**Hand-over after the visit to the car-body plant**

They need a floor-mounted six-axis industrial robot arm to carry spot-welding guns. Their present arms can't hold the new guns at the far side of a body. We expect to sell 1,500 a year across all plants.

- Payload 210 kg at a reach of 2,700 mm to the wrist centre. The gun's centre of gravity lies 240 mm ahead of the tool flange and up to 150 mm off its axis.
- Work lies all round the arm, so no bearing may be out of reach.
- Speed: at least 75°/s on the first three axes, 90°/s on the next two, 160°/s on the last.
- Repeatability ±0.1 mm.
- Three shifts of short cycles among weld spatter and splashing water. Arm and wrist to IP65. Oil changes and belt checks are done with the robot standing.
- Tool flange to ISO 9409-1-160-6-M10. Guns are swapped by hand.
- Four 18 mm hoses bring air and water to the elbow. Some stations add a 64 mm gun-cable pack, whose slack must be guided over the arm at a bend radius of at least 120 mm.
- Existing stations have eight M24 threads in four pairs on a 920 mm circle, each pair centred at 45° to the front with its two threads 15° apart, and 20 mm locating holes at 6° and 204°. New stations need a floor plate with that pattern, at most 1,800 mm across.
- At most 2,000 kg including the plate. Lift-truck tines are 140 × 60 mm.
- Power is 400 V three-phase, from our existing six-axis servo cabinet.
- Works cost: €30,000 without the cabinet.

We assemble and machine in house. Outside we can call on foundries, forges, gear cutters, plastics and rubber moulders, sheet-metal and welding shops, turners, heat treaters, platers, electronics assemblers and the usual catalogue suppliers.

---

**What the gun asks of each axis**

The gun weighs 210 × 9.81 = 2,060 N. I put the shoulder 350 mm out from the turning axis and 750 mm up. The link arm is 1,250 mm long, and the wrist centre lies 1,100 mm along the forearm and 55 mm below the elbow axis. Stretched out, that reaches 350 + 1,250 + 1,101 = 2,701 mm. The flange is 230 mm beyond the wrist centre, so the load's centre lies 470 mm ahead of it and, with its side offset, 493 mm away.

A5 therefore holds 2,060 × 0.493 = 1,016 N m, plus about 55 for the hand. A4 sees the same when the hand is bent square. A6 sees 2,060 × 0.15 = 309 N m. At the elbow the gun asks 2,060 × 1.57 = 3,230 N m, and a 110 kg wrist at about 0.95 m adds 1,030. With hoses and brackets I count on about 4,500. The shoulder needs about 11.7 kN m, half of it from the robot's own weight.

One arc-minute of play at the shoulder is 0.7 mm at the wrist, so every joint gets a cycloidal reducer with its main bearings built in. Belts and bevel gears stay on the fast side, where the reducer divides their errors. Encoders on the outputs would correct more, but the cost aim rules out six of them. Each axis is zeroed by a sprung pin in a V-notch instead.

Two motor sizes cover the six axes: 27 N m for the first three and 11 N m for the wrist. Continuous ratings, set by losses or by the reducers, are 4,400, 4,900, 4,400, 1,400, 1,200 and 850 N m. All but two of the static loads fit. A2 needs help, and A3 is slightly short.

A1 carries no weight moment, but it must swing about 3,500 kg m², of which the gun is 210 × 3.17² = 2,110. Its 12,000 N m peak reaches 86°/s in under half a second.

**Holding up the shoulder**

Without help, A2's motor would have to give 11,700 / (215 × 0.85) = 64 N m, over twice what the chosen size gives. A steel spring that ends at 42 kN with a rate of 64 N/mm stores 13.8 kJ. At 800 MPa that takes about 53 kg of wire, before any housing.

A gas-loaded cylinder does it in less room. It pulls on a crank pin 200 mm behind the shoulder. Bore 63 and rod 36 leave 2,099 mm², so 200 bar gives 42 kN. The lever at full stretch is 188 mm, which makes 7.9 kN m and leaves 3.8 for the drive. With the link laid back to its other limit the line of pull passes the axis, and it helps again on a 177 mm lever, but there with only about 30 kN. Warm gas can reach about 241 bar, so I design for 250. The thinnest barrel section, under its O-ring groove, then sees 210 MPa in S355 if I count no support from the head. That is under the yield of 355, but fatigue at the groove has yet to be calculated. A bursting disc guards against overfilling.

**Keeping the motors out of the wrist**

Three 13 kg motors near the wrist would cost the elbow about 340 N m. Behind the elbow they give back 39 × 9.81 × 0.31 = 119. So they stand one above another on the forearm's rear wall and drive through three nested shafts.

A4 goes through a 44-to-56-tooth belt and a 141:1 hollow reducer. A5 goes straight down the inner shaft, through small mitre gears and a 60-tooth belt pair, to 161:1. A6 takes a belt, the middle shaft, a second belt and two pairs of large mitre gears to 101:1. Turning one wrist axis turns the shafts of the next, and the controller has to cancel that.

The forearm is A356, because iron would weigh 2.6 times as much on an axis that has no torque to spare. The fork and swing housing stay in ductile iron: their walls are cut back to let the hand swing ±125°, and they hold the bearing seats. A3 pays for that weight.

**More than a turn, with cables inside**

A fixed stop on A1 would lose the width of its own block and leave a blind sector. Mine trails: the column's 70 mm pin pushes a block that swings 20° each way before it meets a polyurethane buffer. That allows ±185°.

Six motor cables and one data cable rise through the A1 axis and lie loose for 700 mm. They twist 185 / 0.7 = 264° per metre, within the 360° of torsion cable. Resolver wiring would add 48 cores, so a board on the column reads the resolvers, and the data cable carries just its serial link and 24 V supply.

The four hoses would twist badly in there. They start at fittings on the column and run outside in a conduit, over the elbow to a plate on the forearm. The optional cable pack gets a two-part moulded guide on top of the arm, with a U-shaped room for its slack.

**Making 1,500 a year**

Base, column and link arm are hollow, with pads on many sides. As weldments they would need long seams, stress relief and the same machining, so I sand cast them in ductile iron. That asks for draft, cores with openings and 3 mm of stock on machined faces. Iron is also the cheaper metal where weight matters least. The side cover is cast in A356, and the wrist body is turned from 6061 tube.

Shafts, pulleys and pins are turned. Wrist shafts that run under fast lip seals or in the small needle bearings are hardened and ground. So is the middle shaft's raceway, in 42CrMo4: S355 would stay soft under its needle bearing and wear. Brackets and sheet covers are laser cut from S235 and bent where needed. All laser-cut edges are broken before painting, as square ones can cut hands and paint is thin on them. The floor plate is 30 mm steel, 1,600 mm across. At its bolts the static moment is 11.7 + 750 × 9.81 × 0.35 / 1,000 = 14.3 kN m, or 2 × 14.3 / (8 × 0.46) = 7.8 kN on the worst M24. Emergency stops add to that and are still to be worked out.

**Putting it together**

The A1 reducer goes into the column and the base follows; both are set on the anchored plate. The link is hung with its A2 reducer, and its motor enters through the column's 356 mm side opening. Then come the cylinder, the finished forearm, and the wrist, whose keys run one after another into flared slots. Cables and hoses follow. Each of the six oil rooms has a filler and a drain. The base skirt is slit so that it springs off the standing robot, and hatches show the forearm belts.

**Against the brief**

- Reach: met, 2,701 mm.
- Payload: carried in motion on every axis. Missed for holding without limit: A3 at full stretch is slightly over its continuous rating, though under half its 11,000 N m peak. So is A2 when the link leans back and the forearm is stretched out behind: I estimate 5.3 kN m against 4.9. Long waits in these poses must be on the brake; the plants haven't agreed to that yet. Otherwise A3 needs a larger reducer and A2 a larger motor. The 45 mm changer isn't counted: if the gun's 240 mm start at its face, A5 holds 2,060 × 0.536 + 65 = 1,170 of 1,200 N m, so the hand must be weighed and the 240 mm confirmed.
- All-round work: met, ±185°.
- Speed: met, with 86, 84, 84, 100 and 110°/s on A1 to A5, and 178°/s on A6 at 3,000 rpm.
- Repeatability: to be tested.
- Three-shift life: to be tested for cables, belts, reducers and the middle shaft. Against weld spatter the bare hoses, bellows and plastic covers have no shield in the model yet.
- IP65: arm and wrist are sealed for it, to be tested. The cable ways in base, column and link are open.
- Standing service: met; the wrist belts show with the side cover off.
- Flange pattern and bolt circle: met, six M10 on 160 mm and eight M24 on 920. A manual changer takes the guns.
- Hoses: four, met. Their fittings narrow to 8 mm, so the flow is to be tested. The cell's supply lines must follow the column as it turns, and the plants must be asked for a guide; none is drawn.
- Cable pack: to be tested. It passes the 86 mm mouth and has room for a bend of about 130 mm, but without an inner wall nothing would keep the bend wide when the slack is pulled out. The guide has a round one of 120 − 32 = 88 mm radius at the front of its room, so that the bend can run forward until the wall holds the pack's centre line at 88 + 32 = 120. How much slack that gives, and whether the bend stays as wide on its way, is to be tested.
- Floor plate: met, 1,600 mm.
- Mass: met by estimate, 1,807 kg with the plate.
- Lift truck: met, pockets 164 × 74 mm inside; their welds must still be calculated.
- Supply: met, 400 V. Whether the existing cabinet can read the resolver board's serial link is to be tested. That it gives each large motor 16 A, and nearly 48 for a second, is to be confirmed.
- Cost: not costed. Iron castings, two motor sizes and no output encoders serve it.

Other weak spots remain. A full-speed crash of A1 at full stretch brings about ½ × 3,500 × 1.5² = 3.9 kJ, and a failed drive may not brake. I estimate an 80 mm buffer at 3.5, so they are 100 mm thick and take 3.5 × 100 / 80 = 4.4 alone, on seats set back by 20 mm to keep the ±185°. A crash test with the drive off must prove them before the robot's release. Buffers are renewed after a crash. A2's take 2 kJ, but at full stretch the gun and wrist alone bring ½ × (210 × 2.82² + 110 × 2.2²) × 1.47² = 2.4, so they must be enlarged before release. A3's and A5's are not worked out yet. A4 and A6 have only software limits.

design.py (build123d, millimetres) builds the pieces and their assembly, and ends with product, the parts list, where each made piece names the folder of its shop programs. Its other words: bodies: what moves as one, the first standing still; joins: how the copies of a body hold; joints: a tree, each at 0 in the pose drawn; stops: copies that meet at the end of a range; loops: pins that close a linkage; couples: gears, screws, belts and cables; followers: pushed along until they touch; order: each copy with the way it comes from, and how far; show: about six seconds of the product at work; stands: false if it is held, hung or bolted down; mounted: what a wall, door or bench holds; pushed: stays until it is moved on; yearly: how many are made in a year; spec: the ratings, loads, sizes and flows of such a product; drives: what moves each axis; tools: tool points with their payload; harnesses: wires and cables with their ends, holds and runs, cut to length. Part 1 of 5:

FILE: design.py
"""Six-axis industrial robot for 210 kg at 2,700 mm, on its floor plate, with dress pack and tool changer."""
import math
from bisect import bisect
from functools import cache
from itertools import accumulate
from typing import NamedTuple

from build123d import *

# Each link has its own frame: x forward, y to the robot's left, z up, the origin on its axis.

WAYS = {"+X": (1, 0, 0), "-X": (-1, 0, 0), "+Y": (0, 1, 0), "-Y": (0, -1, 0), "+Z": (0, 0, 1), "-Z": (0, 0, -1)}
PITCH = {3: 0.5, 4: 0.7, 5: 0.8, 6: 1, 8: 1.25, 10: 1.5, 12: 1.75, 16: 2, 20: 2.5, 24: 3}
CLEAR = {3: 3.4, 4: 4.5, 5: 5.5, 6: 6.6, 8: 9, 10: 11, 12: 13.5, 16: 17.5, 20: 22, 24: 26}
SINK = {6: (11, 7), 8: (14, 9), 10: (17.5, 11), 12: (20, 13)}  # counterbores of socket cap screws
REAMING = 0.3  # a reamed hole is drilled so much smaller, and 1 deeper
CENTRE = [(0, 0)]


def face(way, x=0, y=0, z=0):
    """The plane through a point that looks along an axis."""
    return Plane((x, y, z), WAYS["+Y" if "X" in way else "+X"], WAYS[way])


def polar(radius, angle):
    return radius * math.cos(math.radians(angle)), radius * math.sin(math.radians(angle))


def circle(d, count, first=0):
    return [polar(d / 2, first + 360 * k / count) for k in range(count)]


def corners(length, width):
    return [(u * length / 2, v * width / 2) for u, v in ((1, 1), (-1, 1), (-1, -1), (1, -1))]


class Holes(NamedTuple):
    """Holes that go down from a plane. With tap, d is the thread and tap its length; sink is a counterbore."""
    plane: Plane
    spots: list
    d: float
    depth: float
    tap: float = 0
    sink: tuple = None
    reamed: bool = False
    fine: float = 0

    @property
    def pitch(self):
        return self.fine or PITCH[self.d]

    @property
    def drill(self):
        return round(self.d - self.pitch + 0.001, 1) if self.tap else self.d - REAMING * self.reamed


class Seat(NamedTuple):
    """A round machined face or bore that rises from its floor. Inside hole the floor is open; lead is its lead-in."""
    plane: Plane
    d: float
    height: float
    hole: float = 0
    lead: float = 0


class Flat(NamedTuple):
    """A machined pad: what stands over this rectangle is cut away."""
    plane: Plane
    length: float
    width: float
    height: float


class Notch(NamedTuple):
    """The V-notch, along the plane's x, into which a gauge's pin drops at the zero of an axis."""
    plane: Plane
    length: float
    depth: float = 2


def oil_port(plane, depth):
    return Holes(plane, CENTRE, 16, depth, 14, fine=1.5)


def tapped(plane, spots, d, length, fine=0):
    return Holes(plane, spots, d, length + 3 * (fine or PITCH[d]), length, fine=fine)


class Reducer(NamedTuple):
    """A cycloidal reducer along z from its carrier's face. Screws are (circle, count, thread); shield is the bore of an end shield; dowels lie in the carrier's face."""
    length: float
    body: float
    start: float
    rim: float
    rim_from: float
    rim_to: float
    hub: float
    bore: float
    rim_screws: tuple
    hub_screws: tuple
    ratio: float
    kg: float
    two_stage: bool = True
    shield: float = 0
    dowels: tuple = ()


class Motor(NamedTuple):
    """A servomotor along z from its flange; the shaft points to -z and the sockets stand on +x."""
    side: float
    length: float
    spigot: float
    circle: float
    screw: float
    shaft: float
    collar: float
    reach: float
    key: float
    kg: float


class Pulley(NamedTuple):
    """hub stands under the flange, nose over the teeth."""
    teeth: int
    bore: float
    key: float
    hub: float = 0
    nose: float = 0


class Mitre(NamedTuple):
    """A mitre gear along z from the apex of its cone."""
    module: float
    teeth: int
    width: float
    bore: float
    hub: float
    back: float
    key: float


# ---- Axes and pose
A2_OUT, A2_UP, LINK_LENGTH, ARM_DROP, ARM_LENGTH, HAND = 350, 750, 1250, 55, 1100, 230
POSE = {"A1": -6, "A2": -95, "A3": 97.5, "A4": -37, "A5": 11, "A6": 41}
TRAVEL = {"A1": (-185, 185), "A2": (-146, 0), "A3": (-119, 155), "A4": (-350, 350), "A5": (-125, 125), "A6": (-350, 350)}
STOCK = 3  # machining stock on castings
PLAY = 0.06  # a spigot is so much smaller than its seat
BEARING_FIT, ALLOY_FIT = 0.015, 0.035  # k5 on shafts and N7 in bores; P7 in aluminium, which grows when warm
GASKET_T, GASKET_GAP = 1, 0.85  # free and fitted
SPONGE_T, SPONGE_GAP = 4, 2.6  # the same of the closed-cell EPDM sponge under the resolver lid
TIGHT, SLIP = 0.04, 0.03  # a pressed shaft is so much larger than its bore, a sliding one so much smaller
CORD, CORD_DEPTH, CORD_WIDTH, BACK_UP = 2.5, 2, 3.4, 1.4  # O-rings, their grooves, and a back-up ring
SHORT_REACH, LONG_REACH = 30, 38  # from a gauge cartridge's seat to the tip of its sprung pin, which the probe pushes 6 further

# ---- Bought drives
A1_GEAR = Reducer(170, 440, 22, 520, 85, 115, 390, 134, (480, 16, 16), (330, 12, 16), 37.3, 125)
A2_GEAR = Reducer(150, 370, 10, 448, 30, 55, 320, 60, (410, 16, 16), (280, 12, 16), 215, 90, shield=20)
A3_GEAR = Reducer(120, 310, 10, 370, 45, 70, 260, 50, (340, 16, 12), (205, 12, 16), 215, 55)
A4_GEAR = Reducer(120, 185, 4, 242, 78, 110, 156, 58, (212, 20, 10), (124, 12, 12), 141, 22, False, dowels=(polar(64, 15),))
A5_GEAR = Reducer(85, 150, 3, 186, 3, 23, 124, 34, (168, 12, 8), (96, 12, 12), 161, 11, False, 35, tuple(circle(96, 2)))
A6_GEAR = A5_GEAR._replace(hub_screws=(78, 10, 12), ratio=101, dowels=tuple(circle(106, 2, 90)))
# At 55 kN a screw and a friction of 0.15 the carriers of A4, A5 and A6 hold 6,100, 3,900 and 3,200 N m before their dowels bear
DOWEL_D, DOWEL_LENGTH, DOWEL_SUNK, A4_SPIGOT, A5_PILOT = 10, 24, 12, (90, 10), (70, 5)
DIAMOND = {10: (10.02, 9.96, 1.5, 8), 20: (20.03, 19.85, 3, 16)}  # shank (p6), head, land and waist of the diamond pins
MAIN_MOTOR = Motor(192, 200, 180, 215, 12, 32, 5, 58, 10, 26)
WRIST_MOTOR = Motor(155, 180, 130, 165, 10, 24, 20, 64, 8, 13)
MOTOR_FLANGE, MOTOR_CAP, SOCKET_APART, SOCKET_BACK = 14, 38, 30, 27
LARGE_MITRE, SMALL_MITRE = Mitre(2.5, 30, 13, 35, 56, 58, 8), Mitre(2.5, 20, 12, 15, 30, 34, 5)
KEY_SUNK, KEY_PROUD = {5: 3, 8: 3, 10: 5}, {5: 2, 8: 2, 10: 3}  # DIN 6885, the 8 in the low form
BELT_PITCH, BELT_WIDTH, PULLEY_FACE, PULLEY_RIM, PULLEY_HUB, PULLEY_NOSE = 5, 15, 18, 2, 44, 36
GROOVE, GROOVE_DEPTH, TOOTH_TIP = 3.1, 2.2, 0.5  # HTD 5M: a round root that flares into rounded tips
MOTOR_PULLEY, A6_MOTOR_PULLEY = Pulley(44, 24, 8, 25), Pulley(44, 24, 8, nose=25)  # their teeth go ahead of their flanges into the belts
A4_PULLEY, A6_PULLEY = Pulley(56, 60 - PLAY, 8), Pulley(44, 44, 8)  # the A4 pulley is shrunk on
SLEEVE_PULLEY, LARGE_PULLEY = Pulley(39, 35, 8), Pulley(60, 14, 5)  # the A5 belt pulls 190 N, and 485 at the peak
BELT_BACK, ROLLER_D, ROLLER_THROW, ROLLER_HIGH = 1.8, 40, 3, 22  # eccentric tension rollers
# Conduit clamps: bore, outside, width, height of the centre over the foot
DRESS_CLAMP, CABLE_CLAMP, CONDUIT_RING = (64, 96, 32, 55), (43, 66, 28, 42), (64, 100, 34, 62)
BUNDLE_CLAMP, BRANCH_CLAMP, HOSE_RING = (31, 54, *CABLE_CLAMP[2:]), (26, 48, *CABLE_CLAMP[2:]), (44, *CONDUIT_RING[1:])
SLIDING_CLAMP = (76, 106, 36, 60)  # the conduit turns and slides in it
CLAMP_SPOTS, CLAMP_FOOT = [(-29, 0), (29, 0)], 8
BUFFER_D, BUFFER_HIGH, BUFFER_GRIP = 40, 40, 24  # of A3
# Buffer blocks: across, along the axis, thick. Squeezed to under half, that of A1 takes 4.4 kJ and that of A2 2 kJ, at some 200 kN; they are renewed after a crash
A1_BLOCK, A2_BLOCK, BLOCK_GRIP = (70, 58, 100), (44, 60, 50), 8


def rim_spots(gear):
    if gear is A4_GEAR:  # five groups of three, with a single screw between them
        return [polar(gear.rim_screws[0] / 2, 9 + 72 * k + step) for k in range(5) for step in (-12, 0, 12, 36)]
    return circle(*gear.rim_screws[:2])


def hub_spots(gear):
    return [spot for spot in circle(*gear.hub_screws[:2]) if spot not in gear.dowels]


def dowel_holes(plane, gear, depth):
    return Holes(plane, list(gear.dowels), DOWEL_D, depth, reamed=True)


def radial(angle, radius, z):
    """Looks outward from the z axis, along which its x lies."""
    return Plane((*polar(radius, angle), z), (0, 0, 1), (*polar(1, angle), 0))


def cord_groove(d, start, extra=0):
    return d - 2 * CORD_DEPTH, start, start + CORD_WIDTH + extra


def motor_spots(motor):
    return circle(motor.circle, 4, 45)


def clamp_holes(plane):
    return tapped(plane, CLAMP_SPOTS, 8, 15)


# ---- Floor plate and base
PLATE_D, PLATE_T, ANCHOR_SPOTS = 1600, 30, circle(1500, 12)
BOLT_CIRCLE, FOOT_T, FOOT_FLATS = 920, 32, 880
BOLT_SPOTS = [polar(BOLT_CIRCLE / 2, 45 + 90 * k + step) for k in range(4) for step in (-7.5, 7.5)]
PIN_SPOTS, JACK_SPOTS = [polar(BOLT_CIRCLE / 2, angle) for angle in (6, 204)], circle(BOLT_CIRCLE, 4, 45)
LOCATING_D, LOCATING_LENGTH, LOCATING_SUNK = 20, 50, 28
PEDESTAL, A1_FACE, TUBE_D, TUBE_SEAT, TUBE_BORE, TUBE_TOP = 190, 185, 130, 126, 116, 440
BASE_SECTION = [(504, -3), (502, 30), (494, 37), (452, 48), (439, 66), (437, 85), (431.5, 86), (427.5, 112), (414, 112), (410, 88), (404, 82),
                (298, 82), (288, 92), (282, 186), (230, 186), (223, 193), (60, 193), (60, 162), (136, 162), (142, 157), (184, 157), (189, 161), (243, 161), (266, 138), (270, 76), (282, 64), (404, 64), (416, 52), (422, -3)]
PANEL_X, PORCH_W, PORCH_H, PORCH_WALL, PANEL_Z, PANEL_T = -620, 258, 172, 14, 84, 3  # connector housing
PANEL_SPOTS, POWER_Y, DATA_Y = corners(222, 140), -25, 70
PANEL_FACE = face("-X", PANEL_X, 0, PANEL_Z)
SKIRT_FOOT, SKIRT_TOP, SKIRT_T, SKIRT_SCREW_Z = (436, 87), (402, 308), 4.1, 100
# The column's pin pushes the block of the trailing stop ahead of it, flat on to a buffer that a cast abutment backs
STOP_RING_D, STOP_T, STOP_BLOCK_T, STOP_SWING, STOP_FLANK, STOP_NOSE = 440, 15, 45, 20, 24, (238, 376, 50)  # nose: from, to, half width
STOP_PIN_R, STOP_PIN_D, STOP_PIN_Z = 348, 70, (208, 312, 386)  # its tip, its collar, the top of its socket
A1_BUFFER_FACE = 80  # from a plane through the A1 axis to the buffer's face; what is thicker goes back into the seat
A1_BUFFER_R, A1_BUFFER_Z, ABUTMENT = 263, PEDESTAL + 31, (70, 60, 251)  # across, thick, top
A1_BUFFERS = [Plane((*polar(A1_BUFFER_R, angle), A1_BUFFER_Z), (*polar(side, angle), 0), (*polar(1, angle - 90 * side), 0)).offset(A1_BUFFER_FACE - A1_BLOCK[2])
              for side in (1, -1) for angle in [180 + side * (STOP_SWING + STOP_FLANK)]]
A1_GAUGE = face("+Z", *polar(434, 173), 330)  # on the column's table, over a post on the connector housing
ZERO_POST_FACE, ZERO_POST_D, ZERO_POST_FOOT = face("+Z", A1_GAUGE.origin.X, A1_GAUGE.origin.Y, PORCH_H - 2), 20, (16, 11)
ZERO_POST_HIGH = A1_GAUGE.origin.Z - SHORT_REACH - 1 - ZERO_POST_FACE.origin.Z
BASE_CLAMP, EARTH_FACE = face("-Z", -470, 0, PORCH_H - PORCH_WALL - 20), face("+Z", -560, 0, PORCH_H - 2)


def skirt_plane(angle, out=0):
    """Square to the skirt at the height of its screws, out from its outer face."""
    lean = math.atan2(SKIRT_FOOT[0] - SKIRT_TOP[0], SKIRT_TOP[1] - SKIRT_FOOT[1])
    radius = SKIRT_FOOT[0] - (SKIRT_SCREW_Z - SKIRT_FOOT[1]) * math.tan(lean)
    return Plane((*polar(radius, angle), SKIRT_SCREW_Z), z_dir=(*polar(math.cos(lean), angle), math.sin(lean))).offset(out)


SKIRT_ANGLES, SKIRT_NOTCH = (0, 120, 158, 202, 240), (PORCH_W + 2, PORCH_H + 3 - SKIRT_FOOT[1])
SKIRT_SLIT = 6  # the skirt springs open here and comes off the standing robot
PLATE_HOLES = [Holes(face("+Z", z=PLATE_T), ANCHOR_SPOTS, CLEAR[20], PLATE_T + 1),
               Holes(face("+Z", z=PLATE_T), BOLT_SPOTS, 24, PLATE_T + 12, PLATE_T + 6),
               Holes(face("+Z", z=PLATE_T), PIN_SPOTS, 20, PLATE_T + 3, reamed=True)]
BASE_CUTS = {
    "foot": Seat(face("-Z"), 1020, STOCK, 830),
    "housing foot": Flat(face("-Z", -430), 420, 290, STOCK),
    "carrier screw face": Seat(face("-Z", z=160), 380, STOCK, 270),
    "pedestal": Seat(face("+Z", z=PEDESTAL), 453, STOCK, 110),
    "carrier seat": Seat(face("+Z", z=A1_FACE), A1_GEAR.hub, PEDESTAL - A1_FACE, 110, 1),
    "tube seat": Seat(face("+Z", z=157), TUBE_SEAT, A1_FACE - 157, 118, 1),
    "carrier screws": Holes(face("+Z", z=A1_FACE), hub_spots(A1_GEAR), CLEAR[16], 28),
    "post face": Seat(ZERO_POST_FACE, 28, 2),
    "zero post": Holes(ZERO_POST_FACE, CENTRE, ZERO_POST_FOOT[0], 15, reamed=True),
    **{f"bolt face {k + 1}": Seat(face("+Z", *spot, FOOT_T), 56 if spot in BOLT_SPOTS else 48, 56) for k, spot in enumerate(BOLT_SPOTS + PIN_SPOTS + JACK_SPOTS)},
    "bolts": Holes(face("+Z", z=FOOT_T), BOLT_SPOTS, 25, FOOT_T + 1),
    "pins": Holes(face("+Z", z=FOOT_T), PIN_SPOTS, 20, FOOT_T + 3, reamed=True),
    "earth face": Seat(EARTH_FACE, 28, 2),
    "earth screw": tapped(EARTH_FACE, CENTRE, 8, 16),
    "panel face": Flat(PANEL_FACE, 280, 200, STOCK),
    "panel screws": tapped(PANEL_FACE, PANEL_SPOTS, 6, 13)}
BASE_JIG = [*(Holes(skirt_plane(angle, -SKIRT_T), CENTRE, 6, 26, 23) for angle in SKIRT_ANGLES), clamp_holes(BASE_CLAMP),
            tapped(face("+Z", z=FOOT_T), JACK_SPOTS, 20, FOOT_T + 6), *(tapped(seat, CENTRE, 8, 16) for seat in A1_BUFFERS)]

# ---- Column
A1_RIM, A1_SEAL_Z, DECK, A1_MOTOR_Z = A1_FACE + A1_GEAR.rim_to, 405, 425, 465
MODULE, PINION_TEETH, WHEEL_TEETH, WHEEL_WIDTH, WHEEL_BORE, WHEEL_Z = 2.5, 21, 115, 25, 146, 360
WHEEL_SPOTS, A1_MOTOR_X = circle(176, 6), -MODULE * (PINION_TEETH + WHEEL_TEETH) / 2
TABLE_SECTION = [(68, 428), (100, 428), (106, 418), (226, 418), (240, 404), (246, 366), (272, 348), (330, 334), (440, 328), (446, 326), (447, 320),
                 (446, 313), (340, 316), (332, 297), (217, 297), (214, 390), (202, 402), (68, 402)]
HEAD_Y, HEAD_WALL, LIP_R, LIP_Y, OPENING_D, OPENING_EDGE, A2_FACE, A2_MOTOR_Y = 45, 14, 242, -32, 356, 8, 20, 60
NECK_WALL, NECK_FROM, NECK_TOP, NECK_BLEND = 36, 102, 500, 80  # the flat wall is thicker under the shoulder, round the cable window
# Rows up the head: z, rear x, front x, flat side, left side, fullness
HEAD_ROWS = [(322, -285, 395, HEAD_Y, 300, 3.4), (380, -280, 385, HEAD_Y, 284, 3.4), (440, -275, 398, HEAD_Y, 276, 3.5), (520, -270, 468, HEAD_Y, 276, 3.8),
             (600, -255, 550, HEAD_Y, 282, 4.2), (680, -190, 590, HEAD_Y, 286, 4.2), (750, -85, 600, HEAD_Y, 286, 4), (830, 25, 587, HEAD_Y, 282, 3.8),
             (900, 120, 550, HEAD_Y, 270, 3.4), (955, 198, 494, HEAD_Y, 240, 3), (986, 262, 434, HEAD_Y, 195, 2.6), (1000, 325, 375, HEAD_Y, 120, 2.2)]
BAND_ANGLES, BAND_Y, BAND_T = (-34, 100), (-31, 43), 3
POCKET_SIZE, POCKET_WALL, POCKET_X, POCKET_TOP, POCKET_PAD, POCKET_PLATE_T = (390, 180, 90), 8, 95, 640, 350, 15
POCKET_PAD_X, POCKET_PAD_Z, POCKET_SPOTS = 140, 405, corners(170, 50)
POCKET_PLATE_TOP = 600  # the link arm leans back over it
PIVOT_X, PIVOT_Z, BALANCER_Y, CRANK, EYE_W, CHEEK_Y, PIN_D, PIN_LENGTH = -450, 660, -255, 200, 34, -320, 40, 122
EYE_BEARING, CLEVIS_W, LAND_D, LAND_GAP = (68, PIN_D, 38), 60, 54, 40  # the bearing floats between two machined lands in a cast slot
PIN_SCREWS = circle(62, 2, 90)
A2_STOP_R, A2_STOP_Y, A2_STOPS = 254, -92, (192, 228)  # the buffers' faces, in degrees from +x toward +z
A2_GAUGE_R, A2_GAUGE_ANGLE, GAUGE_PAD_R, GAUGE_HOLDER = 266, 118, 249, (30, 56, 20)  # the holder: outward, across, along the axis
BOX_FACE, BOX_FEET = Plane((-378, -15, 352), (0, 1, 0), (0, 0, 1)), [(-133, 0), (133, 0)]
MAST_FACE, MAST_SPOTS, MAST_TOP, BRACKET_T = face("+Z", 0, -128, DECK), [(-22, 0), (22, 0)], 810, 4
SUPPLY_FACE = Plane((*polar(392, 143), 350), (*polar(1, 143), 0), (0, 0, 1))
NECK_CLAMP = Plane((318, -100, 396), (0, 1, 0), (0, 0, 1))
TABLE_CLAMPS = [Plane((412, -90, 350), (0, 1, 0), (0, 0, 1)), Plane((-100, 414, 350), (*polar(1, 200), 0), (0, 0, 1))]


def shoulder(way, y):
    return face(way, A2_OUT, y, A2_UP)


def band_plane(angle, out=0):
    x, z = polar(1, angle)
    return Plane((A2_OUT, sum(BAND_Y) / 2, A2_UP), (0, 1, 0), (x, 0, z)).offset(LIP_R + out)


def spoke(angle, radius, y, x=0, z=0):
    """Looks along +y from a point round the A2 axis; its x points outward."""
    u, v = polar(1, angle)
    return Plane((x + radius * u, y, z + radius * v), (u, 0, v), (0, 1, 0))


A2_BUFFERS = [Plane(at.origin, at.x_dir, at.y_dir * side).offset(-A2_BLOCK[2]) for angle, side in zip(A2_STOPS, (1, -1)) for at in [spoke(angle, A2_STOP_R, A2_STOP_Y, A2_OUT, A2_UP)]]
BAND_SCREWS = (BAND_ANGLES[0] + 4, 62, BAND_ANGLES[1] - 4)
COLUMN_CUTS = {
    "A1 face": Seat(face("-Z", z=A1_RIM), 680, STOCK, 420),
    "A1 seat": Seat(face("-Z", z=358), A1_GEAR.body, 58, 424, 1),
    "A1 screws": tapped(face("-Z", z=A1_RIM), rim_spots(A1_GEAR), 16, 29),
    "stop pin face": Seat(face("-Z", STOP_PIN_R, 0, STOP_PIN_Z[1]), STOP_PIN_D + 12, STOP_PIN_Z[1] - A1_RIM, STOP_PIN_D - 16),
    "stop pin socket": Seat(face("-Z", STOP_PIN_R, 0, STOP_PIN_Z[2] + 1), STOP_PIN_D, STOP_PIN_Z[2] + 1 - STOP_PIN_Z[1], STOP_PIN_D - 10, 1),
    "seal face": Seat(face("-Z", z=A1_SEAL_Z), 176, STOCK, 130),
    "seal seat": Seat(face("-Z", z=A1_SEAL_Z + 12), 160, 12, 130, 1),
    "A1 motor face": Flat(face("+Z", A1_MOTOR_X, 0, A1_MOTOR_Z), 208, 208, STOCK),
    "A1 motor seat": Seat(face("+Z", A1_MOTOR_X, 0, A1_MOTOR_Z - 6), MAIN_MOTOR.spigot, 6, 140, 1),
    "A1 motor screws": tapped(face("+Z", A1_MOTOR_X, 0, A1_MOTOR_Z), motor_spots(MAIN_MOTOR), 12, 24),
    "box pad": Flat(BOX_FACE, 310, 70, STOCK),
    "box screws": tapped(BOX_FACE, BOX_FEET, 8, 16),
    "mast pad": Flat(MAST_FACE, 100, 100, STOCK),
    "mast screws": tapped(MAST_FACE, MAST_SPOTS, 8, 14),
    "A2 seat": Seat(shoulder("-Y", A2_FACE), A2_GEAR.hub, 6, 70, 1),
    "A2 screws": Holes(shoulder("-Y", A2_FACE), hub_spots(A2_GEAR), CLEAR[16], 44),
    "cheek": Seat(face("-Y", PIVOT_X, CHEEK_Y, PIVOT_Z), 100, STOCK),
    "pivot bore": Seat(face("-Y", PIVOT_X, CHEEK_Y + 130, PIVOT_Z), PIN_D, 130, 0, 1),
    "pivot screws": tapped(face("-Y", PIVOT_X, CHEEK_Y, PIVOT_Z), PIN_SCREWS, 8, 16),
    "A2 motor face": Seat(shoulder("+Y", A2_MOTOR_Y), 316, STOCK, 70),
    "A2 motor seat": Seat(shoulder("+Y", A2_MOTOR_Y - 6), MAIN_MOTOR.spigot, 6, 70, 1),
    "A2 motor screws": tapped(shoulder("+Y", A2_MOTOR_Y), motor_spots(MAIN_MOTOR), 12, 24),
    **{f"{hand} pocket pad": Flat(face(way, POCKET_PAD_X, side * POCKET_PAD, POCKET_PAD_Z + 8), 270, 120, STOCK) for hand, way, side in (("left", "+Y", 1), ("right", "-Y", -1))},
    **{f"{hand} pocket screws": tapped(face(way, POCKET_PAD_X, side * POCKET_PAD, POCKET_PAD_Z), POCKET_SPOTS, 16, 34) for hand, way, side in (("left", "+Y", 1), ("right", "-Y", -1))}}
EYE_BOSS, CROWN_BOSS, BROW_BOSS, A1_PLUG = face("+Z", -95, 268, 692), face("+Z", A2_OUT - 25, 125, 1004), face("+Z", 190, 216, 932), face("+Z", 110, -150, DECK)
SIDE_BOSSES, SIDE_BOSS_Y = [(95, 668, 36), (-25, 648, 30), (-110, 632, 56)], 297  # x, z, diameter
SIDE_TAPS = tapped(face("+Y", y=SIDE_BOSS_Y), [(x, -z) for x, z, _ in SIDE_BOSSES[:2]], 12, 16)
A2_GAUGE = spoke(A2_GAUGE_ANGLE, A2_GAUGE_R, A2_FACE - A2_GEAR.rim_to + 1 + SHORT_REACH, A2_OUT, A2_UP)
GAUGE_PAD = Plane(A2_GAUGE.location * face("+X", GAUGE_PAD_R - A2_GAUGE_R, 0, -GAUGE_HOLDER[2] / 2).location)
GAUGE_TAPS = Holes(GAUGE_PAD, [(-19, 0), (19, 0)], 6, 15, 12)
GAUGE_HOLDER_CUTS = {"screws": Holes(face("+Z", z=GAUGE_HOLDER[0]), GAUGE_TAPS.spots, CLEAR[6], GAUGE_HOLDER[0] + 0.5),
                     "gauge": Holes(Plane(GAUGE_PAD.location.inverse() * A2_GAUGE.location), CENTRE, 12, GAUGE_HOLDER[2] + 0.5, 14)}
COLUMN_JIG = [*(clamp_holes(plane) for plane in (NECK_CLAMP, *TABLE_CLAMPS, SUPPLY_FACE)), tapped(EYE_BOSS, CENTRE, 20, 30), SIDE_TAPS,
              tapped(A1_GAUGE, CENTRE, 12, 22), GAUGE_TAPS, oil_port(A1_PLUG, 30), *(tapped(seat, CENTRE, 8, 16) for seat in A2_BUFFERS),
              *(Holes(band_plane(angle), CENTRE, 6, 20, 17) for angle in BAND_SCREWS)]

# ---- Link arm
A2_RIM, A3_FACE, LINK_WALL, LINK_CROWN, LINK_EDGE, ELBOW_R, ELBOW_WEB = A2_FACE - A2_GEAR.rim_to, -185, 12, 7, 20, 156, -220
# Rows up the link: z, half width, inner side, outer side
LINK_ROWS = [(-95, 186, -128, -300), (40, 201, -126, -343), (170, 204, -140, -371), (305, 200, -167, -384), (440, 189, -182, -396), (575, 177, -194, -402),
             (710, 168, -203, -401), (845, 159, -211, -391), (980, 150, -218, -375), (1115, 144, -221, -352), (1250, 142, -218, -318)]
HUB_SECTION = [(0, A2_RIM + STOCK), (229, A2_RIM + STOCK), (229, -58), (225, -61), (229, -64), (229, -80), (221, -88), (213, -112), (207, -140), (176, -166), (0, -172)]
HUB_BLEND = [(-92, 196, 214), (-116, 198, 220), (-138, 194, 248), (-154, 184, 290), (-174, 160, 350)]  # y, half width and top of the blend from the hub into the body
LINK_MOUTH = [(-150, -94), (-420, 20), (-420, -140), (-150, -140)]  # y, z of the slanted cut under the body
HOLLOW_FACE, HOLLOW_D, HOLLOW_WIDTH = face("-Y", -330, BALANCER_Y + 65, 295), 300, 130  # room in the link's back for the balancer's head while the rear buffer gives
HUB_LUGS = (A2_STOPS[0] + TRAVEL["A2"][0] + 89, A2_STOPS[1] + TRAVEL["A2"][1] + 91)  # the faces of the stop lugs meet the buffers 1 degree past the travel
A2_NOTCH, A3_GAUGE = spoke(A2_GAUGE_ANGLE, A2_GAUGE_R, A2_RIM), face("+Y", 22, -98, -280)
A3_NOTCH = Plane(A3_GAUGE.offset(-SHORT_REACH - 2).origin + Vector(0, 0, LINK_LENGTH), (A3_GAUGE.origin.X, 0, A3_GAUGE.origin.Z), (0, 1, 0))
EXIT_CLAMP, EXIT_Z = Plane((-28, -395, 1046), (0, 0, 1), (0, -1, 0)), 850
LINK_CLAMPS = [Plane((118, -395, 180), (0, 0, 1), (0, -1, 0)), Plane((78, -395, 1046), (0, 0, 1), (0, -1, 0))]
LINK_CUTS = {
    "A2 face": Seat(face("+Y", y=A2_RIM), 470, STOCK, 350),
    "A2 seat": Seat(face("+Y", y=A2_RIM - 32), A2_GEAR.body, 32, 360, 1),
    "A2 screws": tapped(face("+Y", y=A2_RIM), rim_spots(A2_GEAR), 16, 29),
    "A2 notch face": Seat(A2_NOTCH, 84, STOCK),
    "A2 notch": Notch(A2_NOTCH, 12),
    "A3 notch face": Seat(A3_NOTCH, 24, 2),
    "A3 notch": Notch(A3_NOTCH, 12),
    "A3 seat": Seat(face("+Y", 0, A3_FACE, LINK_LENGTH), A3_GEAR.hub, 6, 0, 1),
    "A3 screws": Holes(face("+Y", 0, A3_FACE, LINK_LENGTH), hub_spots(A3_GEAR), CLEAR[16], 40),
    "A3 screw face": Seat(face("-Y", 0, ELBOW_WEB, LINK_LENGTH), 236, STOCK),
    "cheek": Seat(face("-Y", -CRANK, CHEEK_Y), 90, 34),
    "crank bore": Seat(face("-Y", -CRANK, CHEEK_Y + 125), PIN_D, 125, 0, 1),
    "crank screws": tapped(face("-Y", -CRANK, CHEEK_Y), PIN_SCREWS, 8, 16),
    **{f"clamp pad {k + 1}": Flat(plane, 100, 56, STOCK) for k, plane in enumerate((*LINK_CLAMPS, EXIT_CLAMP))},
    **{f"clamp screws {k + 1}": clamp_holes(plane) for k, plane in enumerate((*LINK_CLAMPS, EXIT_CLAMP))}}
A2_PLUGS, A3_DRAIN = [face("-Y", 0, -166.8, -155), face("-Y", -105, -166.8, -114)], 78  # drain, and filler with the link laid forward
A3_PLUGS = [face("-Y", 0, ELBOW_WEB, LINK_LENGTH - drop) for drop in (0, A3_DRAIN)]
LINK_BOSSES = tapped(face("-Y", 0, -418, 578), corners(270, 145), 10, 15)
LINK_JIG = [*(oil_port(plane, 24) for plane in A2_PLUGS), *(oil_port(plane, 38)._replace(tap=16) for plane in A3_PLUGS), LINK_BOSSES]

# ---- Arm
ARM_REAR, ARM_FRONT, ARM_WALL, MOTOR_PITCH, A3_MOTOR_Y, A3_RIM, A3_FLOOR, BULKHEAD = -220, 590, 13, 165, 62, A3_FACE + A3_GEAR.rim_to, -62, -150
# Rows along the arm: x, bottom, top, left side, right side, fullness
ARM_ROWS = [(ARM_REAR - STOCK, -310, 198, -86, 86, 7), (-130, -303, 192, -88, 90, 6), (0, -256, 168, -92, 98, 4), (130, -222, 132, -100, 106, 3),
            (260, -200, 96, -110, 112, 2.3), (400, -180, 68, -114, 114, 2), (500, -172, 61, -116, 116, 2), (570, -172, 62, -117, 117, 2)]
A3_SEAT_T, A3_BOSS_T, A3_BOSS_D = 16, 24, 28  # the wall under the A3 motor, and the bosses of its screws
A3_BUFFERS, A3_STOP_R = [polar(222, angle) for angle in (-4, 40)], 222
STOP_LEDGE, STOP_LEDGE_T = [(170, 58), (235, 44), (235, 36), (265, 4), (265, -12), (170, -26)], 42  # it ties both buffers' bosses to the reducer's cup: radius, angle
GUIDE_TILT, GUIDE_FOOT, POST_D, POST_HIGH, GUIDE_PLATE_T = 7, 192, 22, 52, 6
GUIDE_FACE = Plane(Rot(0, GUIDE_TILT, 0) * Pos(0, 0, GUIDE_FOOT))
POST_SPOTS = [(x, y) for x in (212, -172) for y in (-33, 33)]
MEDIA_FACE, MEDIA_SPOTS, MEDIA_T = face("+X", 300), [(148, -5), (148, -105)], 4
BAR_FACE, BAR_SPOTS, BAR_T = face("+Z", 400, 0, 78), [(0, -22), (0, 22)], 6
REAR_CLAMP = Plane((-172, 96, 120), (0, 0, 1), (0, 1, 0))
CORE_FACE, CORE_CAP = face("+Y", 436, 117, -ARM_DROP), (100, 0, 10)
BELT_WINDOWS, WINDOW, HATCH, HATCH_SPOTS = [Plane((-180, 96, z), (0, 0, 1), (0, 1, 0)) for z in (18, -138)], (60, 40), (94, 56), [(-39, 0), (39, 0)]


def along_arm(way, x, z=0):
    return face(way, x, 0, z - ARM_DROP)


WRIST_MOTORS = {"A4": MOTOR_PITCH, "A5": 0, "A6": -MOTOR_PITCH}
MOTOR_FLOAT = 4  # the A4 and A6 motors slide on slotted flanges: in to take their belts, out to tension them
RETAINER_TAPS, RETAINER_FACE_D = tapped(along_arm("-X", BULKHEAD), circle(108, 2, 60), 6, 13), 20  # two wide washers hold the tube bearing's outer ring in its seat
ARM_CUTS = {
    "A3 face": Seat(face("-Y", y=A3_RIM), 384, STOCK, 296),
    "A3 seat": Seat(face("-Y", y=A3_FLOOR), A3_GEAR.body, A3_FLOOR - A3_RIM, 50, 1),
    "A3 seal seat": Seat(face("-Y", y=A3_FLOOR + 8), 68, 8, 50, 0.5),
    "A3 screws": tapped(face("-Y", y=A3_RIM), rim_spots(A3_GEAR), 12, 28),
    **{f"buffer face {k + 1}": Seat(face("-Y", x, A3_RIM, z), 56, STOCK) for k, (x, z) in enumerate(A3_BUFFERS)},
    "buffers": tapped(face("-Y", y=A3_RIM), A3_BUFFERS, 16, 28),
    "A3 motor face": Seat(face("+Y", y=A3_MOTOR_Y), 250, STOCK, 70),
    "A3 motor seat": Seat(face("+Y", y=A3_MOTOR_Y - 6), MAIN_MOTOR.spigot, 6, 70, 1),
    "A3 motor screws": tapped(face("+Y", y=A3_MOTOR_Y), motor_spots(MAIN_MOTOR), 12, 28),
    "core hole face": Seat(CORE_FACE, CORE_CAP[0] + 20, STOCK, 80),
    "core hole": Seat(CORE_FACE.offset(-CORE_CAP[2] - 1), CORE_CAP[0], CORE_CAP[2] + 1, 80, 1),
    "clamp pad": Flat(REAR_CLAMP, 100, 50, STOCK),
    "clamp screws": clamp_holes(REAR_CLAMP),
    **{f"hatch pad {k + 1}": Flat(plane, HATCH[0] + 8, HATCH[1] + 8, STOCK) for k, plane in enumerate(BELT_WINDOWS)},
    **{f"hatch screws {k + 1}": tapped(plane, HATCH_SPOTS, 5, 11) for k, plane in enumerate(BELT_WINDOWS)},
    "wrist face": Seat(along_arm("+X", ARM_FRONT), 250, STOCK, 170),
    "wrist seat": Seat(along_arm("+X", ARM_FRONT - 12), A4_GEAR.body, 12, 170, 1),
    "wrist screws": tapped(along_arm("+X", ARM_FRONT), rim_spots(A4_GEAR), 10, 23),
    "motor wall": Flat(along_arm("-X", ARM_REAR), 200, 540, STOCK),
    **{f"{axis} motor seat": Seat(along_arm("-X", ARM_REAR + 18, z), WRIST_MOTOR.spigot + MOTOR_FLOAT * bool(z), 18, 120, 1) for axis, z in WRIST_MOTORS.items()},
    **{f"{axis} motor screws": tapped(along_arm("-X", ARM_REAR, z), motor_spots(WRIST_MOTOR), 10, 20) for axis, z in WRIST_MOTORS.items()},
    **{f"retainer face {k}": Seat(Plane(RETAINER_TAPS.plane.location * Pos(*spot)), RETAINER_FACE_D, STOCK) for k, spot in enumerate(RETAINER_TAPS.spots, 1)},
    "bearing seat": Seat(along_arm("-X", BULKHEAD + 18), 95 - ALLOY_FIT, 18, 82, 0.5)}
ARM_JIG = [tapped(GUIDE_FACE, POST_SPOTS, 10, 20), tapped(MEDIA_FACE, MEDIA_SPOTS, 8, 16), tapped(BAR_FACE, BAR_SPOTS, 8, 16), tapped(A3_GAUGE, CENTRE, 12, 26), RETAINER_TAPS]

# ---- Wrist, about the point where its three axes meet
WRIST_REAR, WRIST_FRONT, A4_FACE, NECK_D = ARM_FRONT - ARM_LENGTH + A4_GEAR.rim_to - A4_GEAR.rim_from, -380, -400, 160
MITRE_X, BELT_FLOOR, COVER_Y, COVER_TOP, A5_FACE, A6_FACE, FORK_RIGHT, FORK_LEFT, SWING_LEFT = -200, 96, 125, 162, -152, 200, -180, 80, 76
CARTRIDGE_D, CARTRIDGE_RIM, CARTRIDGE_FROM, CARTRIDGE_SPOTS = 105, 134, 49, circle(120, 4, 0)
SLEEVE_FROM, A6_BELT_Y, A5_BELT_Y = 36, 103, 125
# Bearings and lip seals as outside, bore, width, and where they begin
INPUT_BEARING, SLEEVE_BEARING, PINION_BEARING, SWING_BEARING = (90, 40, 23), (80, 40, 30.2), (90, 40, 36.5), (130, CARTRIDGE_D, 13)
INPUT_SEAL, SLEEVE_SEAL, SHAFT_SEAL, SWING_SEAL, LID_SEAL = (A4_GEAR.bore, 40, 8), (72, 40, 7), (24, 15, 7), (130, CARTRIDGE_D, 12), (72, A4_GEAR.bore, 8)
BORE_SEAL, BORE_SEAL_Z = (A4_GEAR.bore, 45, 7), 8  # in the A4 carrier, on the nose of its hollow input: it keeps the reducer's oil out of the arm
INPUT_BEARINGS, SLEEVE_BEARING_Z, PINION_BEARING_Z, SWING_BEARING_Y = (94, 167), 60, 70, SWING_LEFT - SWING_SEAL[2] - SWING_BEARING[2]
PINION_BEARING_END = PINION_BEARING_Z + PINION_BEARING[2]
PINION_RING_GROOVE = (92.1, PINION_BEARING_END, PINION_BEARING_END + 2.7)  # snap ring SB 90
FORK_R, FORK_TAIL_R = 94, 88  # the left arm's radii at the A5 axis and at the mitre gears
# Rows along the fork's trunk and its right arm: x, right side, left side, bottom, top, fullness
TRUNK_ROWS = [(-374, -92, 92, -92, 92, 2), (-330, -96, 98, -94, 94, 2), (-270, -104, 108, -90, 90, 2.3), (-200, -108, 112, -78, 78, 2.8), (-125, -108, 112, -58, 58, 3)]
PRONG_ROWS = [(-350, -88, -20, -44, 44, 3), (-270, -120, -40, -68, 68, 4), (-180, -150, -84, -75, 75, 5), (-100, -170, -128, -76, 76, 5), (-10, -177, -155, -76, 76, 5)]
ROOT_ROWS = [(-290, -70, -20, -25, 25, 2.5), (-250, -105, -20, -45, 45, 3), (-190, -128, -34, -48, 48, 3), (-160, -136, -100, -40, 40, 3)]  # its hollow
A5_LAND_D, A5_RECESS, NOTCH_X, NOTCH_END = 122, (117, 13), -128, (-246, 170)
ROLLER_TAPS = tapped(face("+Y", y=A6_BELT_Y + 1), [(-120, 29.6), (-74, -41)], 8, 16)
COVER_SPOTS = [polar(82, angle) for angle in (-90, -45, 0, 45, 90)] + [(x, side * 80) for x in (-60, -118, -176) for side in (1, -1)] + [(MITRE_X + polar(78, a)[0], polar(78, a)[1]) for a in (150, 210)]
COVER_SEAT, CAP_D, CAP_SPOTS = 134, 150, circle(134, 4, 45)
DRUM_SECTION = [(93, -132), (97, -120), (103, -90), (102, -45), (93, 5), (81, 48), (76, SWING_LEFT + STOCK)]
DRUM_BOSSES = [(50, 101, -114, 5), (72, 100.5, -117, 5)]  # degrees from +x toward +z, radius, y, half width
NOSE_SECTION = [(62, 20), (68, 60), (76, 94), (88, 114), (93, 136)]
A5_RIM, A6_RIM = A5_FACE + A5_GEAR.rim_to, A6_FACE - A6_GEAR.rim_to
A5_GAUGE = face("-Y", -90, A5_FACE + A5_GEAR.start - 1 - SHORT_REACH)  # in the fork, over the pin ring
FORK_CUTS = {
    "A4 face": Seat(face("-X", A4_FACE), 180, STOCK, 76),
    "bearing bore": Seat(face("-X", MITRE_X - INPUT_BEARINGS[0]), INPUT_BEARING[0], MITRE_X - INPUT_BEARINGS[0] - A4_FACE, 80, 1),
    "A4 dowel": dowel_holes(face("-X", A4_FACE), A4_GEAR, DOWEL_SUNK + 3),
    "A4 screws": tapped(face("-X", A4_FACE), hub_spots(A4_GEAR), 12, 26),
    "cover face": Flat(face("+Y", -97, COVER_Y), 410, 210, STOCK),
    **{f"{name} floor": Seat(face("+Y", x, BELT_FLOOR), CARTRIDGE_RIM + 2, STOCK, 96) for name, x in (("pivot", 0), ("mitre", MITRE_X))},
    "pivot bore": Seat(face("+Y", 0, FORK_LEFT - 4), CARTRIDGE_D + PLAY, BELT_FLOOR - FORK_LEFT + 4, 96, 0.5),
    "mitre bore": Seat(face("+Y", MITRE_X, CARTRIDGE_FROM - 2), CARTRIDGE_D + PLAY, BELT_FLOOR - CARTRIDGE_FROM + 2, 84, 0.5),
    **{f"{name} screws": tapped(face("+Y", x, BELT_FLOOR), CARTRIDGE_SPOTS, 6, 18) for name, x in (("pivot", 0), ("mitre", MITRE_X))},
    **{f"roller seat {k}": Seat(Plane(ROLLER_TAPS.plane.location * Pos(*spot)), 32, STOCK) for k, spot in enumerate(ROLLER_TAPS.spots, 1)},
    "roller screws": ROLLER_TAPS,
    "cover screws": tapped(face("+Y", y=COVER_Y), COVER_SPOTS, 6, 14),
    "cap face": Seat(face("-Y", y=FORK_RIGHT), 170, STOCK),
    "gauge face": Seat(A5_GAUGE, 40, STOCK),
    "gauge": tapped(A5_GAUGE, CENTRE, 12, 14)._replace(depth=29),
    "screw recess": Seat(face("-Y", y=FORK_RIGHT + A5_RECESS[1]), *A5_RECESS),
    "centre hole": Seat(face("-Y", y=A5_FACE + 4), A5_PILOT[0], A5_FACE + 4 - FORK_RIGHT - A5_RECESS[1], 0, 0.5),
    "A5 screws": Holes(face("-Y", y=FORK_RIGHT + A5_RECESS[1]), hub_spots(A5_GEAR), CLEAR[12], 20),
    "A5 dowels": dowel_holes(face("-Y", y=FORK_RIGHT + A5_RECESS[1]), A5_GEAR, 21),
    "cap screws": tapped(face("-Y", y=FORK_RIGHT), CAP_SPOTS, 6, 12)}
SWING_CUTS = {
    "A5 face": Seat(face("-Y", y=A5_RIM), 200, STOCK, 140),
    "A5 seat": Seat(face("-Y", y=A5_RIM + 64), A5_GEAR.body, 64, 84, 1),
    "A5 screws": tapped(face("-Y", y=A5_RIM), rim_spots(A5_GEAR), 8, 17),
    "pivot face": Seat(face("+Y", y=SWING_LEFT), 164, STOCK, 110),
    "pivot seat": Seat(face("+Y", y=SWING_BEARING_Y), SWING_BEARING[0] - BEARING_FIT, SWING_LEFT - SWING_BEARING_Y, 110, 1),
    "A6 face": Seat(face("+X", A6_RIM), 200, STOCK, 140),
    "A6 seat": Seat(face("+X", A6_RIM - 64), A6_GEAR.body, 64, 76, 1),
    "pinion seat": Seat(face("+X", PINION_BEARING_Z), PINION_BEARING[0] - BEARING_FIT, A6_RIM - 64 - PINION_BEARING_Z, 78, 0.5),
    "A6 screws": tapped(face("+X", A6_RIM), rim_spots(A6_GEAR), 8, 17)}
NOTCH_WAY = Vector(NOTCH_END[0] - NOTCH_X, NOTCH_END[1]).normalized()
A5_BUFFERS = [Plane((NOTCH_X + 54 * NOTCH_WAY.X, 0, side * 54 * NOTCH_WAY.Y), (0, 1, 0), (NOTCH_WAY.Y, 0, -side * NOTCH_WAY.X)) for side in (1, -1)]
# Each oil room has a filler and a drain: the A4 reducer, the fork's gears, and the swing housing with the reducers of A5 and A6
FORK_PLUGS, SWING_PLUGS = [face(way, -272, 0, side * 92) for way, side in (("+Z", 1), ("-Z", -1))], [face("-Z", 0, -30, -104), face("-X", -104, -30)]
A4_PORTS, A4_PORT_Z = (105, 273), 55  # degrees from +y toward +z, and behind the carrier's face
FORK_JIG = [*(Holes(plane, CENTRE, 6, 10, 8) for plane in A5_BUFFERS), *(oil_port(plane, 54) for plane in FORK_PLUGS)]
A4_GAUGE_ANGLE, A4_GAUGE_Z = -39, 10  # its pin passes the pin ring to the carrier
A4_GAUGE = Plane((A4_FACE - A4_GAUGE_Z, 0, 0), (1, 0, 0), (0, *polar(1, A4_GAUGE_ANGLE))).offset(118)
A6_GAUGE = Plane((A6_FACE - 2, -99, 0), (0, 0, 1), (-1, -1, 0)).offset(LONG_REACH)  # slanted, on to the back of the flange

SWING_JIG = [tapped(A6_GAUGE, CENTRE, 12, 16), *(oil_port(plane, 28) for plane in SWING_PLUGS)]
COVER_PLUG = face("+Y", -62, COVER_TOP - 3)
COVER_ROOM = [(COVER_Y - 5, 15), (142, 16), (150, 26), (156, 52)]  # y and inset of the side cover's hollow
COVER_BOSS = [(0, COVER_Y - 6), (12, COVER_Y - 6), (15, COVER_TOP), (0, COVER_TOP)]
FLANGE_D, FLANGE_SPOTS, FLANGE_PILOT, FLANGE_PIN = 200, circle(160, 6, 30), 100, [(80, 0)]  # ISO 9409-1-160-6-M10
FLANGE_FLOOR, FLANGE_COVER_T = HAND - A6_FACE - 8, 1.5
CHANGER_T, HOLDER_X, HOLDER_T, HOLDER_D, HOLDER_EAR, HOLDER_TIP, HOLDER_TUBE = 45, 208, 20, 226, 111, 168, (36, 3, 200)

# ---- Hose guide, in the frame of its seam; media plate as y, z
GUIDE_R, GUIDE_WALL, GUIDE_MOUTH, GUIDE_KNEE, GUIDE_BEND, GUIDE_SPAN, GUIDE_HALF, GUIDE_RISE = 60, 3, 375, -150, -390, 238, 50, 68
GUIDE_FEET, GUIDE_PILOT = (268, -18), (3.7, -15)
GUIDE_CORE, GUIDE_CORE_X = 88, -218  # radius and centre of the inner wall, which holds the centre line of a 64 mm pack at 120
GUIDE_SPOTS = [(x, y) for x in GUIDE_FEET for y in (-26, 26)]
LUG_SIZE, LUG_BARB = (36, 22, 22), 0.6
BUCKLES = [(322, GUIDE_R, 0), (-90, GUIDE_R, 0), (-185, GUIDE_SPAN + GUIDE_HALF + 3, 0), (322, -GUIDE_R, 180), (-250, -GUIDE_R, 180)]
MEDIA_OUTLINE = [(206, -257), (72, -257), (72, -180), (126, -130), (126, 10), (66, 90), (66, 122), (98, 144), (180, 141), (231, 58), (258, -30), (258, -80)]
MEDIA_LEG, FITTING_PITCH, HOSE_D = 66, 45, 18

# ---- Counterbalancer along z from its pivot, and resolver box
BARREL_D, BARREL_BORE, BARREL_FROM, BARREL_TO, ROD_D, ROD_REACH, PISTON_T, ROD_END = 75, 63, 95, 412, 36, 466, 40, 85
SEAL_SQUEEZE, BARREL_TUBE, BARREL_GROOVE = 0.9, 76, cord_groove(BARREL_D, BARREL_TO - 9, BACK_UP)
ROD_GUIDE_D, GUIDE_SHOULDER, ROD_GUIDE_END = 54, 430, 460
ROD_GUIDE_CORD, ROD_SEAL_GROOVE, WIPER_GROOVE = cord_groove(ROD_GUIDE_D, 434.5), (44, 427, 433.3), (44, 453, 457)  # ISO 5597 and ISO 6195
BLOCK_SIZE, BLOCK_FROM, FOOT_SIDE, FOOT_FROM, TIE_SPOTS, FLASK_SPOTS = (110, 226, 40), 400, 110, 72, corners(80, 80), [(0, 76), (0, -76)]
BURST_SPOT = (0, 52)  # the bursting disc opens the oil passage toward the link's back if the counterbalancer is overfilled
BOX_SIZE, BOX_WALL, GLAND_PITCH, GLAND_Z, BOARD_SIZE, BOARD_Z = (240, 150, 48), 6, 28, 20, (206, 94), 14
BOARD_Y, PROBE_SPOT, PROBE_HOLE = -11, (-82, -44), 25
BOARD_SPOTS, LID_SPOTS = [(x, y + BOARD_Y) for x, y in corners(196, 58)], corners(222, 132)
GLAND_X, SOCKET_Y = [GLAND_PITCH * (k - 3) for k in range(7)], BOARD_Y + BOARD_SIZE[1] / 2 - 9
PEG_SPOTS = [(x + side * 2.35, SOCKET_Y + 4.32) for x in GLAND_X[:6] for side in (1, -1)] + [(GLAND_X[6], SOCKET_Y + 4.32)]  # Micro-Fit 43045-0800 and 43045-0600


# ---- Features that many pieces share; each works on the part that is being built

def spin(section, plane=Plane.XY, mode=Mode.ADD, smooth=()):
    """Revolves (radius, height) points about the plane's normal; smooth continues them as a spline."""
    with BuildSketch(Plane(plane.origin, plane.x_dir, -plane.y_dir)) as sketch:
        with BuildLine():
            if smooth:
                Polyline(smooth[-1], *section, smooth[0])
                Spline(*smooth)
            else:
                Polyline(*section, close=True)
        make_face()
    return revolve(sketch.sketch, Axis(plane.origin, plane.z_dir), mode=mode)


def disc(plane, d, height, bore=0, mode=Mode.ADD, spots=CENTRE):
    with BuildSketch(plane) as sketch:
        with Locations(*spots):
            Circle(d / 2)
            if bore:
                Circle(bore / 2, mode=Mode.SUBTRACT)
    return extrude(sketch.sketch, height, dir=plane.z_dir, mode=mode)


def block(plane, length, width, height, radius=0, mode=Mode.ADD, taper=0, spots=CENTRE):
    with BuildSketch(plane) as sketch:
        with Locations(*spots):
            RectangleRounded(length, width, radius) if radius else Rectangle(length, width)
    return extrude(sketch.sketch, height, taper=taper, mode=mode)


def slab(plane, outline, height, radius=0, mode=Mode.ADD):
    with BuildSketch(plane) as sketch:
        with BuildLine():
            Polyline(*outline, close=True)
        make_face()
        if radius:
            fillet(sketch.vertices(), radius)
    return extrude(sketch.sketch, height, dir=plane.z_dir, mode=mode)


def pad(plane, length, width, depth, stock=0):
    """A cast pad that reaches from its face down into the wall."""
    down = Plane(plane.offset(stock).origin, plane.x_dir, -plane.z_dir)
    return block(down, length, width, depth + stock, min(length, width) / 3, taper=-2)


def cutter(cut):
    """What a machining feature takes away."""
    with BuildPart() as tool:
        if isinstance(cut, Flat):
            block(Plane.XY, cut.length, cut.width, cut.height + 1, 10)
        elif isinstance(cut, Notch):
            slab(Plane.YZ.offset(-cut.length / 2), [(0, -cut.depth), (cut.depth + 1, 1), (-cut.depth - 1, 1)], cut.length)
            for end in (-cut.length / 2, cut.length / 2):
                spin([(0, -cut.depth), (cut.depth + 1, 1), (0, 1)], Plane((end, 0, 0), (0, 1, 0), (0, 0, 1)))
        elif isinstance(cut, Seat):
            r, top = cut.d / 2, cut.height
            wall = [(r, top - cut.lead), (r + cut.lead + 0.5, top + 0.5)] if cut.lead else [(r, top + 0.5)]
            spin([(0, 0), (r, 0), *wall, (0, top + 0.5)])
        else:
            r, core = cut.d / 2, cut.drill / 2
            mouth = [(cut.sink[0] / 2, 1), (cut.sink[0] / 2, -cut.sink[1]), (r, -cut.sink[1])] if cut.sink else [(r, 1)]
            sized = cut.depth - 1 if cut.reamed else cut.tap
            step = [(r, -sized), (core, -sized)] if sized else []
            spin([(0, 1), *mouth, *step, (core, -cut.depth), (0, -cut.depth - core * math.tan(math.radians(20)))])
    return [tool.part.moved(cut.plane.location * Pos(*spot)) for spot in getattr(cut, "spots", CENTRE)]


def machine(*cuts):
    add([tool for cut in cuts for tool in cutter(cut)], mode=Mode.SUBTRACT)


def section(x, y0, y1, z0, z1, n, half):
    """A full oval across x, or the half that stands on z0. n: 2 an ellipse, 6 nearly square."""
    y, wide, mid, edges = (y0 + y1) / 2, (y1 - y0) / 2, z0 if half else 0, []
    for high in (z1 - mid, z0 - mid):
        if abs(high) < 1e-6:
            edges.append(Edge.make_line((x, y1, mid), (x, y0, mid)))
            continue
        lean = math.tan(math.radians(1.5)) * abs(high)
        turns = [k * math.pi / 400 for k in range(401)]
        rise = [abs(math.sin(t)) ** (2 / n) if 0 < k < 400 else 0 for k, t in enumerate(turns)]
        fine = [Vector(x, y + (wide - lean * r) * math.copysign(abs(math.cos(t)) ** (2 / n), math.cos(t)), mid + high * r) for t, r in zip(turns, rise)]
        run = [0, *accumulate((b - a).length for a, b in zip(fine, fine[1:]))]
        spots = [(bisect(run, s := run[-1] * k / 16) - 1, s) for k in range(1, 16)]
        points = [fine[0], *(fine[i] + (fine[i + 1] - fine[i]) * ((s - run[i]) / (run[i + 1] - run[i])) for i, s in spots), fine[-1]]
        ways = [Vector(0, -lean, way * high).normalized() * (run[-1] / 16) for way in (1, -1)]
        edges.append(Edge.make_spline(points, ways, parameters=list(range(17)), scale=False))
    return Wire(edges)


def even(rows, count=18):
    """Rows at even steps, on curves that pass through the given ones and never overshoot them."""
    steps = [math.hypot(b[0] - a[0], max(abs(v - u) for u, v in zip(a[1:5], b[1:5]))) for a, b in zip(rows, rows[1:])]
    rates = [[(v - u) / h for u, v in zip(a, b)] for a, b, h in zip(rows, rows[1:], steps)]
    slopes = [rates[0], *([2 * p * q / (p + q) if p * q > 0 else 0 for p, q in zip(a, b)] for a, b in zip(rates, rates[1:])), rates[-1]]
    out = []
    for i in range(count):
        s, k = i * sum(steps) / (count - 1), 0
        while k < len(steps) - 1 and s > steps[k]:
            s, k = s - steps[k], k + 1
        t, h = s / steps[k], steps[k]
        out.append([(1 + 2 * t) * (1 - t) ** 2 * a + t * (1 - t) ** 2 * h * p + t * t * (3 - 2 * t) * b + t * t * (t - 1) * h * q
                    for a, b, p, q in zip(rows[k], rows[k + 1], slopes[k], slopes[k + 1])])
    return out


def body(rows, wall=0, half=False, at=Plane.XY):
    """A smooth solid along x through rows; with wall, the room inside it."""
    def slope(k, i):
        a, b = rows[max(k - 1, 0)], rows[min(k + 1, len(rows) - 1)]
        return (b[i] - a[i]) / (b[0] - a[0])
    inner = [(r[0], *(r[i] + wall * math.hypot(1, slope(k, i)) * (1 if i % 2 else -1) for i in range(1, 5)), r[5]) for k, r in enumerate(rows)]
    return Solid.make_loft([at * section(*row, half) for row in even(inner)])


def link_body(rows, wall=0):
    """The link's box section, with crowned sides and rounded edges."""
    sections = []
    for z, half, inner, outer in rows:
        w, a, b = half - wall, inner - wall, outer + wall
        with BuildSketch(Plane.XY.offset(z)) as sketch:
            with BuildLine():
                ThreePointArc((w, a), (0, a + LINK_CROWN), (-w, a))
                Line((-w, a), (-w, b))
                ThreePointArc((-w, b), (0, b - LINK_CROWN), (w, b))
                Line((w, b), (w, a))
            make_face()
            fillet(sketch.vertices(), LINK_EDGE - wall / 2)
        sections.append(sketch.sketch.face().outer_wire())
    return Solid.make_loft(sections)


def oval(plane, first, second, apart):
    """Two circles, at the origin and apart along x, and their tangents."""
    angle = math.degrees(math.acos((first - second) / apart))
    (ax, ay), (bx, by) = polar(first, angle), polar(second, angle)
    way = math.copysign(1, apart)
    with BuildSketch(plane) as sketch:
        with BuildLine():
            ThreePointArc((ax, ay), (-way * first, 0), (ax, -ay))
            Line((ax, -ay), (apart + bx, -by))
            ThreePointArc((apart + bx, -by), (apart + way * second, 0), (apart + bx, by))
            Line((apart + bx, by), (ax, ay))
        make_face()
    return sketch.sketch


def belt_case(levels, mode=Mode.ADD):
    """The outline of the fork's left arm, lofted through (y, inset) levels."""
    return loft([oval(face("+Y", y=y), FORK_R - inset, FORK_TAIL_R - inset, MITRE_X) for y, inset in levels], ruled=True, mode=mode)


def clevis_lands(x, z):
    for way in ("+Y", "-Y"):
        spin([(0, LAND_GAP / 2 - STOCK), (LAND_D / 2 - 1, LAND_GAP / 2 - STOCK), (LAND_D / 2 + 2, CLEVIS_W / 2 + 1), (0, CLEVIS_W / 2 + 1)], face(way, x, BALANCER_Y, z))


def clevis_gap(x, z):
    disc(face("+Y", x, BALANCER_Y - LAND_GAP / 2, z), LAND_D + 2, LAND_GAP, mode=Mode.SUBTRACT)


# ---- The links: each as cast, then as machined

@cache
def cast_base():
    with BuildPart() as base:
        spin(BASE_SECTION)
        block(face("+Z", z=-10), 1200, FOOT_FLATS + 4, 250, taper=1.5, mode=Mode.INTERSECT)
        rear = PANEL_X - STOCK
        slab(face("+X", rear), [(-PORCH_W / 2, -STOCK), (PORCH_W / 2, -STOCK), (PORCH_W / 2 - 5, PORCH_H), (5 - PORCH_W / 2, PORCH_H)], -240 - rear)
        block(face("+Z", (rear - 180) / 2, 0, -10), -220 - rear, PORCH_W - 2 * PORCH_WALL, PORCH_H - PORCH_WALL + 10, 12, Mode.SUBTRACT, 2)
        block(PANEL_FACE.offset(10), 196, 110, -50, 12, Mode.SUBTRACT)
        pad(BASE_CLAMP, 84, 30, 24)
        across, thick, top = ABUTMENT
        for seat in A1_BUFFERS:
            outward = seat.x_dir * math.copysign(1, seat.x_dir.dot(seat.origin))
            crown = Plane(Vector(seat.origin.X, seat.origin.Y, top) - seat.z_dir * (thick / 2 - 1.5), outward, (0, 0, -1))
            block(crown, across, thick, top - 165, 4, taper=-1.2)
            block(crown, 24, thick, top - 78, 4, taper=-1.2, spots=[(across / 2 - 12, 0)])
    return base.part


def make_base():
    with BuildPart() as base:
        add(cast_base())
        for seat in A1_BUFFERS:
            block(seat, ABUTMENT[0] + 8, 2 * (A1_BUFFER_Z - PEDESTAL), 2 * STOCK, mode=Mode.SUBTRACT)
        machine(*BASE_CUTS.values(), *BASE_JIG)
    return base.part


def column_head():
    """The shell round the A2 motor, open at its side and toward the A1 motor."""
    upward = Plane((0, 0, 0), (0, 0, 1), (0, 1, 0))
    with BuildPart() as room:
        add(body([(300, *HEAD_ROWS[0][1:]), *HEAD_ROWS[1:-2], (976, 238, 458, HEAD_Y, 212, 2.7)], HEAD_WALL, True, upward))
        block(face("+X", 84, 160, 800), 300, 420, 18, mode=Mode.SUBTRACT)  # web between the two motors
        neck = HEAD_Y + NECK_WALL
        slab(face("+X", NECK_FROM), [(HEAD_Y, 290), (neck, 290), (neck, NECK_TOP), (HEAD_Y + HEAD_WALL, NECK_TOP + NECK_BLEND), (HEAD_Y, NECK_TOP + NECK_BLEND)], 500, mode=Mode.SUBTRACT)
    with BuildPart() as head:
        add(body(HEAD_ROWS, half=True, at=upward))
        add(room.part, mode=Mode.SUBTRACT)
        block(face("+Z", -160, 0, 280), 500, 290, 800, 4, Mode.SUBTRACT)
        disc(shoulder("+Y", 150), OPENING_D, 200, mode=Mode.SUBTRACT)
        fillet(head.edges(Select.LAST).filter_by(lambda edge: edge.is_closed).sort_by(Axis.Y)[-1], OPENING_EDGE)
        disc(shoulder("+Y", 0), 100, 100, mode=Mode.SUBTRACT)
        block(face("+Y", 315, 30, 438), 96, 90, NECK_WALL + 16, 42, Mode.SUBTRACT)
    return head.part
